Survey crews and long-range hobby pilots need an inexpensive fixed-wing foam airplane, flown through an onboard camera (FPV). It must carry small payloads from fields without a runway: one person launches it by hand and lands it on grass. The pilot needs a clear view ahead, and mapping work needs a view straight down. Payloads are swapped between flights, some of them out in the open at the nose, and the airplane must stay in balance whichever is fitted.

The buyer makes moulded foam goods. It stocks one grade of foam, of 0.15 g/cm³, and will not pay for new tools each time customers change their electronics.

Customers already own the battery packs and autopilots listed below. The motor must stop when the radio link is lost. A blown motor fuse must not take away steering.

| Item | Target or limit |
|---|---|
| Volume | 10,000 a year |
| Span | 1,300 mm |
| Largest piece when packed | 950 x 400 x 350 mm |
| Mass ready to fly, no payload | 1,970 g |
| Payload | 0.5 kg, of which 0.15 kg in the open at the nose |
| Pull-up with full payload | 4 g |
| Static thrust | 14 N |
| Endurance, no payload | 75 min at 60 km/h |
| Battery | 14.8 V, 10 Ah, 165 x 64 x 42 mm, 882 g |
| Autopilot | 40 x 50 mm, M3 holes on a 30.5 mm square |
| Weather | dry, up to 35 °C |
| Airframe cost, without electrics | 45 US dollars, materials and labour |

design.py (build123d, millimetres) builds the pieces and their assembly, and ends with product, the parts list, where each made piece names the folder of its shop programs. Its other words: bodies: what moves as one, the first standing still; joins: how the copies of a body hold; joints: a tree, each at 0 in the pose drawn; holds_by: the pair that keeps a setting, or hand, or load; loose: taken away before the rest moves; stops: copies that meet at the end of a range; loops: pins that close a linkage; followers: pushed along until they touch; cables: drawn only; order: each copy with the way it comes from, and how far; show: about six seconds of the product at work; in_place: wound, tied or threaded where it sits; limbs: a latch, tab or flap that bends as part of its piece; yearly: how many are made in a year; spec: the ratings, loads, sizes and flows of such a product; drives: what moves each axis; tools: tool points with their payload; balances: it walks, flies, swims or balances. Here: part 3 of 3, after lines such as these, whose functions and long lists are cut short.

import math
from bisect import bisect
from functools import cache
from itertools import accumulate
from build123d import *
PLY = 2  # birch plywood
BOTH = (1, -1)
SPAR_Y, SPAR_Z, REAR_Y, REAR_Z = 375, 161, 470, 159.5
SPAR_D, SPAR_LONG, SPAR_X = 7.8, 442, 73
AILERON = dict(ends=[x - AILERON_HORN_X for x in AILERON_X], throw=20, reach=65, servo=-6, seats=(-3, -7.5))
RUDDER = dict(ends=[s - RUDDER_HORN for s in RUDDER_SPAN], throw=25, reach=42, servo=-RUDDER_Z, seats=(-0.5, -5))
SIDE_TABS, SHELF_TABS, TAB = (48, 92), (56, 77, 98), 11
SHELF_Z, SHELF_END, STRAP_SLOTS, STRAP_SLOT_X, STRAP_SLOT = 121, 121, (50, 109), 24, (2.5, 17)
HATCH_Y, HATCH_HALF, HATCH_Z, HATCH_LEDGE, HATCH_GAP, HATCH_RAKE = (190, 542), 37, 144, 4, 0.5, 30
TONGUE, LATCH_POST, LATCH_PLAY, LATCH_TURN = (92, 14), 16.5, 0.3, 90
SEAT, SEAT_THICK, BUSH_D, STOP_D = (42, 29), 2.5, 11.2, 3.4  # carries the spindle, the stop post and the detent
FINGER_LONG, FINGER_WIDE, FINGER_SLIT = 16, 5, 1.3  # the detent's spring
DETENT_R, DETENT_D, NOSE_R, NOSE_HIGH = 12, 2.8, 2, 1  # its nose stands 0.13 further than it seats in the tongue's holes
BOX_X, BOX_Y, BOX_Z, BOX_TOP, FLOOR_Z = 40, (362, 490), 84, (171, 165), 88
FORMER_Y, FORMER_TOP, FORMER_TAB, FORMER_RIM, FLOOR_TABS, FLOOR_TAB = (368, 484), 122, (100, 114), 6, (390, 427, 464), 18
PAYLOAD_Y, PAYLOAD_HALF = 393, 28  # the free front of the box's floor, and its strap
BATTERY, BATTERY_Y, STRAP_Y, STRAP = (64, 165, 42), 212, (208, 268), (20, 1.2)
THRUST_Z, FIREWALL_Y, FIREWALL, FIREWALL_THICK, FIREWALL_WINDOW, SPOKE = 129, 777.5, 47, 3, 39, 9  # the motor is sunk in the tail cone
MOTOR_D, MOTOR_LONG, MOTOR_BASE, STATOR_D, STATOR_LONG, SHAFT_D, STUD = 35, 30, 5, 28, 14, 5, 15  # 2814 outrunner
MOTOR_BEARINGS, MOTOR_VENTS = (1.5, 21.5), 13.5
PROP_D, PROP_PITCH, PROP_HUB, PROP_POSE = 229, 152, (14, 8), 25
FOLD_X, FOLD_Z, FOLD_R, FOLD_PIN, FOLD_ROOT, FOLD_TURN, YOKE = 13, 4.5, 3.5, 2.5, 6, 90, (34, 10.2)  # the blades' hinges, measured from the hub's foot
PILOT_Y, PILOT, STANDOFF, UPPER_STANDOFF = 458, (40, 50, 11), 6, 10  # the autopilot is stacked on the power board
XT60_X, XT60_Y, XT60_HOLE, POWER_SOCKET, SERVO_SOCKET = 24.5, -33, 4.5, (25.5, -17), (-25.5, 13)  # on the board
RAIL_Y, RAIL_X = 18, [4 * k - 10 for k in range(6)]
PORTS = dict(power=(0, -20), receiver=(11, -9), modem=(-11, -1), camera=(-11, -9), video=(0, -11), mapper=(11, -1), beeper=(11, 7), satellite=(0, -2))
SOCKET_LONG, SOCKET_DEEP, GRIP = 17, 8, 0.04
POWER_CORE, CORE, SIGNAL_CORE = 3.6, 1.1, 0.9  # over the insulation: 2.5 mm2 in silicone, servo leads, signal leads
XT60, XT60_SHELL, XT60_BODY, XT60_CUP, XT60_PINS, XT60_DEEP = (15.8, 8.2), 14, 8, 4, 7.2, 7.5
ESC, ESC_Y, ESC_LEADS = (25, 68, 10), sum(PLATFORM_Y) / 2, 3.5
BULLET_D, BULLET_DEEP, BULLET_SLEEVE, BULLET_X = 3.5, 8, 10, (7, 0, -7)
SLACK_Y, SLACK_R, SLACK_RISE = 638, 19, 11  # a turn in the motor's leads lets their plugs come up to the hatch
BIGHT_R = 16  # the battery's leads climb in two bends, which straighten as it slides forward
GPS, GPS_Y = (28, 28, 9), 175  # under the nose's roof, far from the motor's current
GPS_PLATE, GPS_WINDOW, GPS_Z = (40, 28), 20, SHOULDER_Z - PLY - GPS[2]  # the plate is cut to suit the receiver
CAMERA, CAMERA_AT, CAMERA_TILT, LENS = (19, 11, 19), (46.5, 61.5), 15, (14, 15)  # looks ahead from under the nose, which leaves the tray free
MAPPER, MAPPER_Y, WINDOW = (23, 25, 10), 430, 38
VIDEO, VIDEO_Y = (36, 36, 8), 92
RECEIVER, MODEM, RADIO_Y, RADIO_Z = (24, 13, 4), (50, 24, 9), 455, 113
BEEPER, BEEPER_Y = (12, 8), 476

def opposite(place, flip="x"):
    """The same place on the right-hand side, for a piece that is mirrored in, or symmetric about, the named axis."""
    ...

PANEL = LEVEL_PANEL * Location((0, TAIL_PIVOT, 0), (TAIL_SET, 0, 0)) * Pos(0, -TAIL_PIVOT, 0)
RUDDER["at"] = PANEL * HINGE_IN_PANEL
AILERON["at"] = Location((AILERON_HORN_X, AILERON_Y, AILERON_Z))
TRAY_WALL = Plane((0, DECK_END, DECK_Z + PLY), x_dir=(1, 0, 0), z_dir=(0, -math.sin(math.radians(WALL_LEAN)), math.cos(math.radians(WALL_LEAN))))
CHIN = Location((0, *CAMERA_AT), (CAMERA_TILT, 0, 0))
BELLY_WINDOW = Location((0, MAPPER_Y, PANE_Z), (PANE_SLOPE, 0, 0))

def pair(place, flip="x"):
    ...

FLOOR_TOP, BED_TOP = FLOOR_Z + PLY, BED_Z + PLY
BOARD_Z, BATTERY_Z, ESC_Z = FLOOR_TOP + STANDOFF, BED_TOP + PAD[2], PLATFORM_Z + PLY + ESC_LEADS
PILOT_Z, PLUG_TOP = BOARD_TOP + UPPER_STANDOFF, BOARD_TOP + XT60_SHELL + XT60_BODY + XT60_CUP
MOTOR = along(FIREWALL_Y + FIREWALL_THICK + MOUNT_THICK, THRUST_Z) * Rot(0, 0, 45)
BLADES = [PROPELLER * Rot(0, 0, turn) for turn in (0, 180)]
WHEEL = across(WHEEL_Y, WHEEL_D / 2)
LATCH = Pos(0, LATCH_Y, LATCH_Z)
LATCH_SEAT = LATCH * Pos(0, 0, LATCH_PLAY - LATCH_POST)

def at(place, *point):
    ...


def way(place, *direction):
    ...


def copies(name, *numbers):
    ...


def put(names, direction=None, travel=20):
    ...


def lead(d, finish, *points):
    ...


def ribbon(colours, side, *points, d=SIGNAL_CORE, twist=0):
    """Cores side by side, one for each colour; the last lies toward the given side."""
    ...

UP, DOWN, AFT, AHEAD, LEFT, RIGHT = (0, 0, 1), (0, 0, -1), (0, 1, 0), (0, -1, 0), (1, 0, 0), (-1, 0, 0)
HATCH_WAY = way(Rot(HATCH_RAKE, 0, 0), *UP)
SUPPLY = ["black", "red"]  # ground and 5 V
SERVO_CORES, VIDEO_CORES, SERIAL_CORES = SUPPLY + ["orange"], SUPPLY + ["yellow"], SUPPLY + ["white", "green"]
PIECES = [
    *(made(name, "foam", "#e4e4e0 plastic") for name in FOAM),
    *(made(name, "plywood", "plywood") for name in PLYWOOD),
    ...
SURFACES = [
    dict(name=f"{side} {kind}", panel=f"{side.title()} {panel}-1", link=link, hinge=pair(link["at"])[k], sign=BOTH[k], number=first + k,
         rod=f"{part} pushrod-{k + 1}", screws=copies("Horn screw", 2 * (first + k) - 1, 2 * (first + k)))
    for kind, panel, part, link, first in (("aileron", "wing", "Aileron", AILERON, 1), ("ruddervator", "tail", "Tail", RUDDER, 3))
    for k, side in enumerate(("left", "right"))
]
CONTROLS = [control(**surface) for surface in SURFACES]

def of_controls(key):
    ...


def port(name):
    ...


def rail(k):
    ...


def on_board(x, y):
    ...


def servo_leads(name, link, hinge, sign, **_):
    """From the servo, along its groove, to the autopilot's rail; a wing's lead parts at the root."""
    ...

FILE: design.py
def power_leads(pole, finish):
    """One pole, from the battery to its plug and from the controller's plug to the controller. The two poles lie against each other, so their fields cancel."""
    pin, beside, arch = PILOT_Y + XT60_Y - pole * XT60_PINS / 2, pole * POWER_CORE / 2, PLUG_TOP + 15
    low, climb = BATTERY_Z + 32, FORMER_Y[0] - BIGHT_R
    return [
        lead(POWER_CORE, finish, ((-XT60_X, BATTERY_Y + BATTERY[1] / 2, low - beside), AFT), ((-XT60_X, climb - BIGHT_R, low - beside), AFT),
             *(((-XT60_X, climb + beside, z), UP) for z in (low + BIGHT_R, arch - BIGHT_R)), ((-XT60_X, FORMER_Y[0], arch - beside), AFT),
             ((-XT60_X, pin - 15 + beside, arch - beside), AFT), ((-XT60_X, pin, PLUG_TOP), DOWN)),
        lead(POWER_CORE, finish, ((XT60_X, pin, PLUG_TOP), UP), ((XT60_X, pin + 15 + beside, arch + beside), AFT), ((XT60_X, 464 + beside, 122 + beside / 2), (0, 1, -1.6)),
             ((XT60_X, FORMER_Y[1] + 1, 106 + beside), (-0.2, 1, -0.2)), ((7 + beside, ESC_Y - ESC[1] / 2, ESC_Z), AFT)),
    ]


def phase_lead(k):
    """Round one turn of slack, then through the motor plate's lower window and the motor's base."""
    x, lift = BULLET_X[k] / BULLET_X[0] * POWER_CORE / 2, -1 if BULLET_X[k] else 2.2
    z = THRUST_Z - MOTOR_VENTS + lift
    turn = [Location((0, SLACK_Y, ESC_Z + lift + SLACK_RISE * quarter / 4), (0, 0, 90 * quarter)) for quarter in range(5)]
    return lead(POWER_CORE, "black rubber", ((BULLET_X[k], ESC_Y + ESC[1] / 2 + BULLET_SLEEVE, ESC_Z), AFT),
                *((at(place, SLACK_R + x, 0, 0), way(place, *AFT)) for place in turn),
                ((x, FIREWALL_Y - 30, z), AFT), ((x, at(MOTOR, 0, 0, MOTOR_BASE + 1.5)[1], z), AFT))


def from_port(name, colours, *points, twist=0):
    return ribbon(colours, LEFT, port(name), *points, twist=twist)


def wing_steps(k, side):
    return [put(f"{side} wing-1"), put(f"Clamp saddle-{k}", DOWN, 25), put([f"Wing spar-{k}", f"Rear wing tube-{k}"], DOWN, 25),
            put(f"{side} spar cover-1", DOWN, 15), *CONTROLS[k - 1]["steps"]]


def tail_steps(k, side):
    return [put(f"{side} tail-1"), put(f"Tail rod-{k}", way(pair(PANEL)[k - 1], 0, 0, -1), 15), *CONTROLS[k + 1]["steps"]]


HALVES = ["Left fuselage-1", "Right fuselage-1"]
SIGNAL_PLUGS, RAIL_PLUGS = copies("Signal plug", *range(1, len(PORTS) + 1)), copies("Servo plug", *range(1, len(RAIL_X) + 1))
FOUR, BULLETS, ROOT_PLUGS = range(1, 5), copies("Bullet plug", 1, 2, 3), copies("Servo plug", len(RAIL_X) + 1, len(RAIL_X) + 2)
ROLL, PITCH = AILERON["throw"], RUDDER["throw"]

product = {
    "name": "V-tail FPV foam pusher aircraft, 1300 mm span",
    "yearly": 10000,
    "balances": True,  # it flies; it is launched by hand, with full payload by a rubber line, and on the ground it lies on its wheel and skid
    "pieces": {name: entry for piece in PIECES for name, entry in piece.items()},
    "bodies": {
        "frame": HALVES,
        "propeller": ["Motor bell-1", *copies("Motor bearing inner ring", 1, 2), "Propeller hub-1", *copies("Blade pin", 1, 2), "Propeller washer-1", "Spinner nut-1"],
        "first blade": ["Propeller blade-1"],
        "second blade": ["Propeller blade-2"],
        "wheel": ["Tyre-1", "Wheel hub-1"],
        "hatch": ["Hatch-1", "Latch seat-1"],
        "latch": ["Latch handle-1", "Latch spindle-1", "Latch tongue-1", "Latch screw-1", "Lock nut-1"],
        **{name: body for one in CONTROLS for name, body in one["bodies"].items()},
    },
    "joins": [
        *([a, b, "glue"] for a, b in [
            HALVES, ("Fuselage rod-1", HALVES[0]), ("Fuselage rod-2", HALVES[1]),
            *((inner, half) for inner in ("Tray deck-1", "Tray wall-1", "Battery bed-1", "Platform-1", "Motor plate-1", "Tail skid-1") for half in HALVES),
            *((f"{piece}-{k + 1}", half) for piece in ("Box side", "Wheel cheek", "Servo socket") for k, half in enumerate(HALVES)),
            *((side, part) for side in copies("Tray side", 1, 2) for part in ("Tray deck-1", "Tray wall-1", "Tray floor-1", "Tray lip-1")),
            *((side, part) for side in copies("Box side", 1, 2) for part in ("Box floor-1", "Front former-1", "Rear former-1")),
            ("Axle-1", "Wheel cheek-1"), ("Axle-1", "Wheel cheek-2"), ("Tyre-1", "Wheel hub-1"), ("Front former-1", "Box floor-1"), ("Rear former-1", "Box floor-1"),
            *((part, f"{side} wing-1") for k, side in ((1, "Left"), (2, "Right")) for part in (f"Wing spar-{k}", f"Rear wing tube-{k}", f"Clamp saddle-{k}", f"{side} spar cover-1")),
            ("Latch seat-1", "Hatch-1"), *((nut, "Motor plate-1") for nut in copies("Blind nut", *FOUR)),
            ("Tail rod-1", "Left tail-1"), ("Tail rod-2", "Right tail-1"), ("Left tail-1", HALVES[0]), ("Right tail-1", HALVES[1]),
        ]),
        *([a, b, "glue"] for a, b in [  # double-sided tape, which peels off for a change
            ("Speed controller-1", "Platform-1"), ("Video transmitter-1", "Battery bed-1"), ("Receiver-1", "Box side-1"), ("Telemetry modem-1", "Box side-2"),
            ("Beeper-1", "Box side-1"), ("Mapping camera-1", "Box floor-1"), ("Battery pad-1", "Battery bed-1"), ("Battery pad-2", "Battery bed-1"),
            ("Satellite receiver-1", "Satellite plate-1"),
            *((unit, half) for unit in ("Satellite plate-1", "Flight camera-1", "Camera pane-1") for half in HALVES),
        ]),
        *([socket, "Power board-1", "solder"] for socket in ("Battery socket-1", "Controller socket-1")),
        *([f"{half}-{k}", "Front joiner-1", "clamp"] for half in ("Clamp saddle", "Clamp cap") for k in (1, 2)),
        *([one, part, "tie"] for one in copies("Battery strap", 1, 2) for part in ("Battery-1", "Battery bed-1")),  # hook-and-loop straps
        ["Payload strap-1", "Box floor-1", "tie"],
        *([pin, "Propeller hub-1", "press"] for pin in copies("Blade pin", 1, 2)),
        *([a, b, "press"] for a, b in [  # plugs, held by their sprung contacts and latches
            *((one, "Autopilot-1") for one in SIGNAL_PLUGS + RAIL_PLUGS), *((one, "Speed controller-1") for one in BULLETS),
            *zip(ROOT_PLUGS, copies("Servo socket", 1, 2)), ("Battery plug-1", "Battery socket-1"), ("Controller plug-1", "Controller socket-1"),
        ]),
        *of_controls("joins"),
    ],
    "joints": [
        {"name": "propeller", "type": "hinge", "on": "frame", "moves": "propeller", "at": at(MOTOR, 0, 0, MOTOR_LONG / 2), "axis": AHEAD},
        *({"name": f"{name} blade", "type": "hinge", "on": "propeller", "moves": f"{name} blade", "at": at(place, FOLD_X, 0, FOLD_Z), "axis": way(place, 0, -1, 0),
           "range": [0, FOLD_TURN]} for name, place in zip(("first", "second"), BLADES)),  # from level to trailing aft
        {"name": "wheel", "type": "hinge", "on": "frame", "moves": "wheel", "at": at(WHEEL, 0, 0, 0), "axis": LEFT},
        {"name": "hatch", "type": "slide", "on": "frame", "moves": "hatch", "at": [0, sum(HATCH_Y) / 2, HATCH_Z], "axis": HATCH_WAY, "range": [0, 60], "loose": True},
        {"name": "latch", "type": "hinge", "on": "hatch", "moves": "latch", "at": at(LATCH, 0, 0, 0), "axis": UP, "range": [0, LATCH_TURN], "holds_by": ["Latch tongue-1", "Latch seat-1"]},
        *of_controls("joints"),
    ],
    "stops": [
        *({"joint": "latch", "at": end, "between": ["Latch tongue-1", "Latch seat-1"]} for end in (0, LATCH_TURN)),
        *({"joint": f"{name} blade", "at": end, "between": [f"Propeller blade-{k}", "Propeller hub-1"]} for k, name in ((1, "first"), (2, "second")) for end in (0, FOLD_TURN)),
    ],
    "limbs": [
        {"name": "detent", "of": "Latch seat-1", "box": [[-FINGER_LONG, DETENT_R - (FINGER_WIDE + FINGER_SLIT) / 2, -2], [FINGER_WIDE, SEAT[1], SEAT_THICK + 1]],
         "at": at(LATCH_SEAT, -FINGER_LONG, DETENT_R, SEAT_THICK / 2), "axis": AHEAD, "range": [0, 3]},
        *of_controls("limbs"),
    ],
    "followers": [{"joint": "detent", "between": ["detent", "Latch tongue-1"], "toward": -1}],
    "loops": of_controls("loops"),
    "drives": [
        {"joint": "propeller", "by": ["Motor stator-1", "Motor bell-1"], "rated": 0.28, "peak": 0.38, "speed": 69000},  # 9.5 mN m an ampere at 30 and 40 A; 11500 rpm and 14 N of thrust
        *of_controls("drives"),
    ],
    # With its leads it balances at station 361, 61 behind the leading edge and 8% of the chord ahead of its neutral point.
    "tools": [  # 0.5 kg in all
        {"on": "Tray floor-1", "at": [0, SHELF_TABS[1], SHELF_Z + PLY], "payload_kg": 0.15},
        {"on": "Box floor-1", "at": [0, PAYLOAD_Y, FLOOR_TOP], "payload_kg": 0.35},
    ],
    # Battery rail, 14.8 V 40 A: pack, XT60 (pulled to isolate), 40 A blade fuse and shunt on the power board, XT60, 60 A speed controller, three phase leads on bullet plugs to the motor.
    # The pack is a flight pack without a protection board: the fuses guard it against a short, the controller and autopilot against deep discharge; it is charged outside.
    # Servo rail, 5 V 3 A, 4 A peak: from the power board's second converter to the autopilot's rail, and on to the four servos (0.8 A each stalled; each has its own potentiometer).
    # Avionics rail, 5 V 2 A: from the first converter to the autopilot, which feeds receiver, modem, GPS, beeper, both cameras and the video transmitter.
    # Each converter has its own fuse, ahead of the motor's: with that one blown, the aircraft glides under control.
    # Stop: the autopilot cuts the throttle when it is disarmed, on the transmitter's switch and when the link is lost.
    "cables": [
        *power_leads(1, "red rubber"), *power_leads(-1, "black rubber"),
        *(phase_lead(k) for k in range(3)),
        *(one for surface in SURFACES for one in servo_leads(**surface)),
        *ribbon(["black", "orange"], LEFT, ((-4, ESC_Y - ESC[1] / 2, ESC_Z), AHEAD), ((0, 497, 118), (0, -0.2, 1)), ((2, FORMER_Y[1] + 1, 133), AHEAD), rail(3), d=CORE),  # throttle
        *ribbon(SUPPLY, AHEAD, (on_board(*SERVO_SOCKET), UP), ((-24, 473, 124), UP), ((-13, 476, 138), LEFT), rail(2), d=1.4),  # servo supply
        *from_port("power", ["red", "red", "blue", "white", "black", "black"], ((12, 439, 130), LEFT), ((25.5, 441, 116), DOWN),  # 5 V twice, amps, volts, ground twice
                   (on_board(*POWER_SOCKET), DOWN), twist=-90),
        *from_port("receiver", SERIAL_CORES, ((24, 448, 130), LEFT), ((BOX_X - 1, 448, RADIO_Z + RECEIVER[1] / 2), (0.3, 0, -1))),
        *from_port("modem", SERIAL_CORES, ((-24, 450, 136), (-1, -0.4, 0)), ((3 - BOX_X, 446, RADIO_Z + MODEM[1] / 2), DOWN)),
        *from_port("beeper", SUPPLY, ((22, 470, 132), (1, 0.4, 0)), ((BOX_X - 4, BEEPER_Y, RADIO_Z + BEEPER[0] / 2), DOWN)),
        *from_port("mapper", SERIAL_CORES, ((24, 452, 127), (1, -0.6, -0.2)), ((33, 439, 108), DOWN), ((33, MAPPER_Y + 6, FLOOR_Z), DOWN), ((24, MAPPER_Y + 4, FLOOR_Z - 8), RIGHT),
                   ((MAPPER[0] / 2, MAPPER_Y + 2, FLOOR_Z - 4), RIGHT)),
        *from_port("satellite", SERIAL_CORES + ["blue", "yellow"], ((14, 448, 135), (1, -0.8, 0)), ((34, 424, 126), (0.1, -1, -0.3)), ((29, FORMER_Y[0], 115), AHEAD),
                   ((40, 320, 114), AHEAD), ((40, 225, 116), AHEAD), ((6, GPS_Y + GPS[1] / 2, GPS_Z + 2.5), AHEAD)),  # GPS and compass
        *from_port("video", VIDEO_CORES, ((14, 441, 133), (1, -0.5, 0)), ((35, 424, 116), (0, -1, -0.5)), ((29, FORMER_Y[0], 104), AHEAD), ((38, 300, 82), AHEAD),
                   ((37, 118, 80), AHEAD), ((28, 100, 72), (-0.6, -0.6, -0.7)), ((VIDEO[0] / 2, VIDEO_Y + 2, BED_TOP + 2), (-1, 0, -0.4))),
        *from_port("camera", VIDEO_CORES, ((-22, 441, 133), (-1, -0.8, 0)), ((-35, 420, 122), (0, -1, -0.6)), ((-29, FORMER_Y[0], 104), AHEAD), ((-38, 300, 82), AHEAD),
                   ((-37, 118, 80), AHEAD), (at(CHIN, 0, CAMERA[1] / 2, 0), way(CHIN, 0, -1, 0))),
    ],
    "order": [
        {"group": "tray", "steps": [
            put("Tray floor-1"), put("Tray lip-1", AHEAD), put("Tray side-1", LEFT), put("Tray side-2", RIGHT),
            put("Tray wall-1", way(TRAY_WALL.location, 0, 0, -1)), put("Tray deck-1", DOWN)]},
        {"group": "centre box", "steps": [
            put("Box floor-1"), put(copies("Standoff", *FOUR), UP), put(copies("Nut", *FOUR), DOWN), {"put": ["Payload strap-1"], "in_place": "threaded"},
            put(["Front former-1", "Rear former-1"], UP, 40), put("Box side-1", LEFT), put("Box side-2", RIGHT)]},
        {"group": "firewall", "steps": [put("Motor plate-1"), put(copies("Blind nut", *FOUR), AHEAD)]},
        {"group": "power unit", "steps": [
            put(["Motor base-1", "Motor stator-1", "Motor bell-1", *copies("Motor bearing outer ring", 1, 2), *copies("Motor bearing inner ring", 1, 2)]),
            put("Cross mount-1", AHEAD), put(copies("Motor screw", *FOUR), AHEAD)]},
        {"group": "board", "steps": [put("Power board-1"), put(["Battery socket-1", "Controller socket-1"], UP)]},  # soldered on the bench
        {"group": "wheel", "steps": [put("Wheel hub-1"), put("Tyre-1", LEFT), put("Axle-1", LEFT, 25), put("Wheel cheek-1", LEFT), put("Wheel cheek-2", RIGHT)]},
        {"group": "bed", "steps": [  # the straps stay round it, and open on top
            put("Battery bed-1"), put(copies("Battery pad", 1, 2), UP), {"put": copies("Battery strap", 1, 2), "in_place": "threaded"}]},
        {"group": "right half", "steps": [put(HALVES[1]), put("Fuselage rod-2", LEFT, 60)]},
        *of_controls("groups"),
        {"group": "left tail", "steps": tail_steps(1, "Left")},
        {"group": "right tail", "steps": tail_steps(2, "Right")},
        {"group": "left wing", "steps": wing_steps(1, "Left")},
        {"group": "right wing", "steps": wing_steps(2, "Right")},
        {"group": "hatch", "steps": [
            put("Hatch-1"), put("Latch seat-1", DOWN), put("Latch spindle-1", DOWN), put("Latch handle-1", UP), put("Latch screw-1", UP, 30),
            put("Latch tongue-1", DOWN), put("Lock nut-1", DOWN)]},
        put(HALVES[0]),
        put("Fuselage rod-1", RIGHT, 60),
        *(put(part, RIGHT, 60) for part in ("@centre box", "@bed", "Platform-1", "@firewall", "Tail skid-1", "@wheel", "@right half")),
        put("@tray", UP, 60),
        put("@left tail", way(PANEL, 1, 0, 0), 30),
        put("@right tail", way(opposite(PANEL), -1, 0, 0), 30),
        # The electrics go into the closed fuselage with their leads and plugs on, and come out the same way.
        put("@power unit", AFT, 45), put(copies("Mount screw", *FOUR), AFT, 45),
        put("Mapping camera-1", DOWN, 50), put("Camera pane-1", way(BELLY_WINDOW, *DOWN)),
        {"put": ["Flight camera-1"], "path": [way(CHIN, 0, 22, 0), [0, 0, 10], [0, 170, 0], [0, 0, 100]]},
        {"put": ["Video transmitter-1"], "path": [[0, 0, 20], [0, 150, 0], [0, 0, 100]]},
        {"group": "satellite unit", "steps": [put("Satellite plate-1"), put("Satellite receiver-1", DOWN)]},
        {"put": ["@satellite unit"], "path": [[0, 0, -5], [0, 40, 0], [0, 0, 50]]},
        {"group": "controller", "steps": [put("Speed controller-1"), put(BULLETS, AFT, 12)]},  # the motor's leads are plugged in at the hatch
        {"put": ["@controller"], "path": [[0, 0, 31], [0, -70, 0], [0, 0, 70]]},
        put("@board", UP, 95), put(copies("Upper standoff", *FOUR), UP, 95),
        put("Autopilot-1", UP, 80), put(copies("Autopilot screw", *FOUR), UP, 80),
        {"put": ["Receiver-1", "Beeper-1"], "path": [[-3, 0, 0], [0, 0, 80]]},
        {"put": ["Telemetry modem-1"], "path": [[3, 0, 0], [0, 0, 80]]},
        put([*SIGNAL_PLUGS, *RAIL_PLUGS, "Controller plug-1"], UP, 80),
        put("Servo socket-1", LEFT, 25), put("Servo socket-2", RIGHT, 25),
        put(["Front joiner-1", "Rear joiner-1"], LEFT, 450),
        put("@left wing", LEFT, 310), put("@right wing", RIGHT, 310),
        put(copies("Clamp cap", 1, 2), DOWN), put(copies("Clamp screw", *FOUR), DOWN, 25),
        *({"put": [name], "path": [[sign * (SOCKET_DEEP + 2), 0, 0], [0, 0, -20]]} for name, sign in zip(ROOT_PLUGS, BOTH)),

        # The propeller goes on before the battery, so that no one fits blades to a live motor.
        put(["Propeller hub-1", *copies("Propeller blade", 1, 2), *copies("Blade pin", 1, 2)], AFT), put("Propeller washer-1", AFT), put("Spinner nut-1", AFT),
        {"put": ["Battery-1"], "path": [[0, HATCH_Y[0] + 7 + BATTERY[1] / 2 - BATTERY_Y, 0], [0, 0, 125]]},
        put("Battery plug-1", UP, 80),
        put("@hatch", HATCH_WAY, 50),
    ],
    "show": [
        {"move": {"latch": LATCH_TURN}, "seconds": 0.6},  # locks the hatch
        {"move": {"left aileron": ROLL, "right aileron": -ROLL, "propeller": 360}, "seconds": 0.9, "steady": True},
        {"move": {"left aileron": -ROLL, "right aileron": ROLL, "propeller": 1080}, "seconds": 1.1, "steady": True},
        {"move": {"left aileron": 0, "right aileron": 0, "left ruddervator": PITCH, "right ruddervator": PITCH, "propeller": 1800}, "seconds": 0.9, "steady": True},
        {"move": {"left ruddervator": -PITCH, "right ruddervator": -PITCH, "propeller": 2700}, "seconds": 1.1, "steady": True},
        {"move": {"left ruddervator": PITCH, "right ruddervator": -PITCH, "propeller": 3420}, "seconds": 0.9, "steady": True},
        {"move": {"left ruddervator": 0, "right ruddervator": 0, "propeller": 3960}, "seconds": 0.7, "steady": True},
        {"move": {"first blade": FOLD_TURN, "second blade": FOLD_TURN}, "seconds": 0.8},  # braked for landing
    ],
    "spec": {
        "size": [1300, 830, None],
        "grams": 1970,
        "volts": 14.8,
        "loads": [  # static thrust, and the lift of a 4 g pull-up at 2.76 kg, with all payload and leads
            {"on": "Propeller hub-1", "newtons": 14, "way": AHEAD, "at": at(MOTOR, 0, 0, MOTOR_LONG + PROP_HUB[1] / 2)},
            *({"on": spar, "newtons": 54, "way": UP, "at": [sign * (SPAR_X + SPAR_LONG / 2), SPAR_Y, SPAR_Z]} for spar, sign in zip(copies("Wing spar", 1, 2), BOTH)),
        ],
    },
}
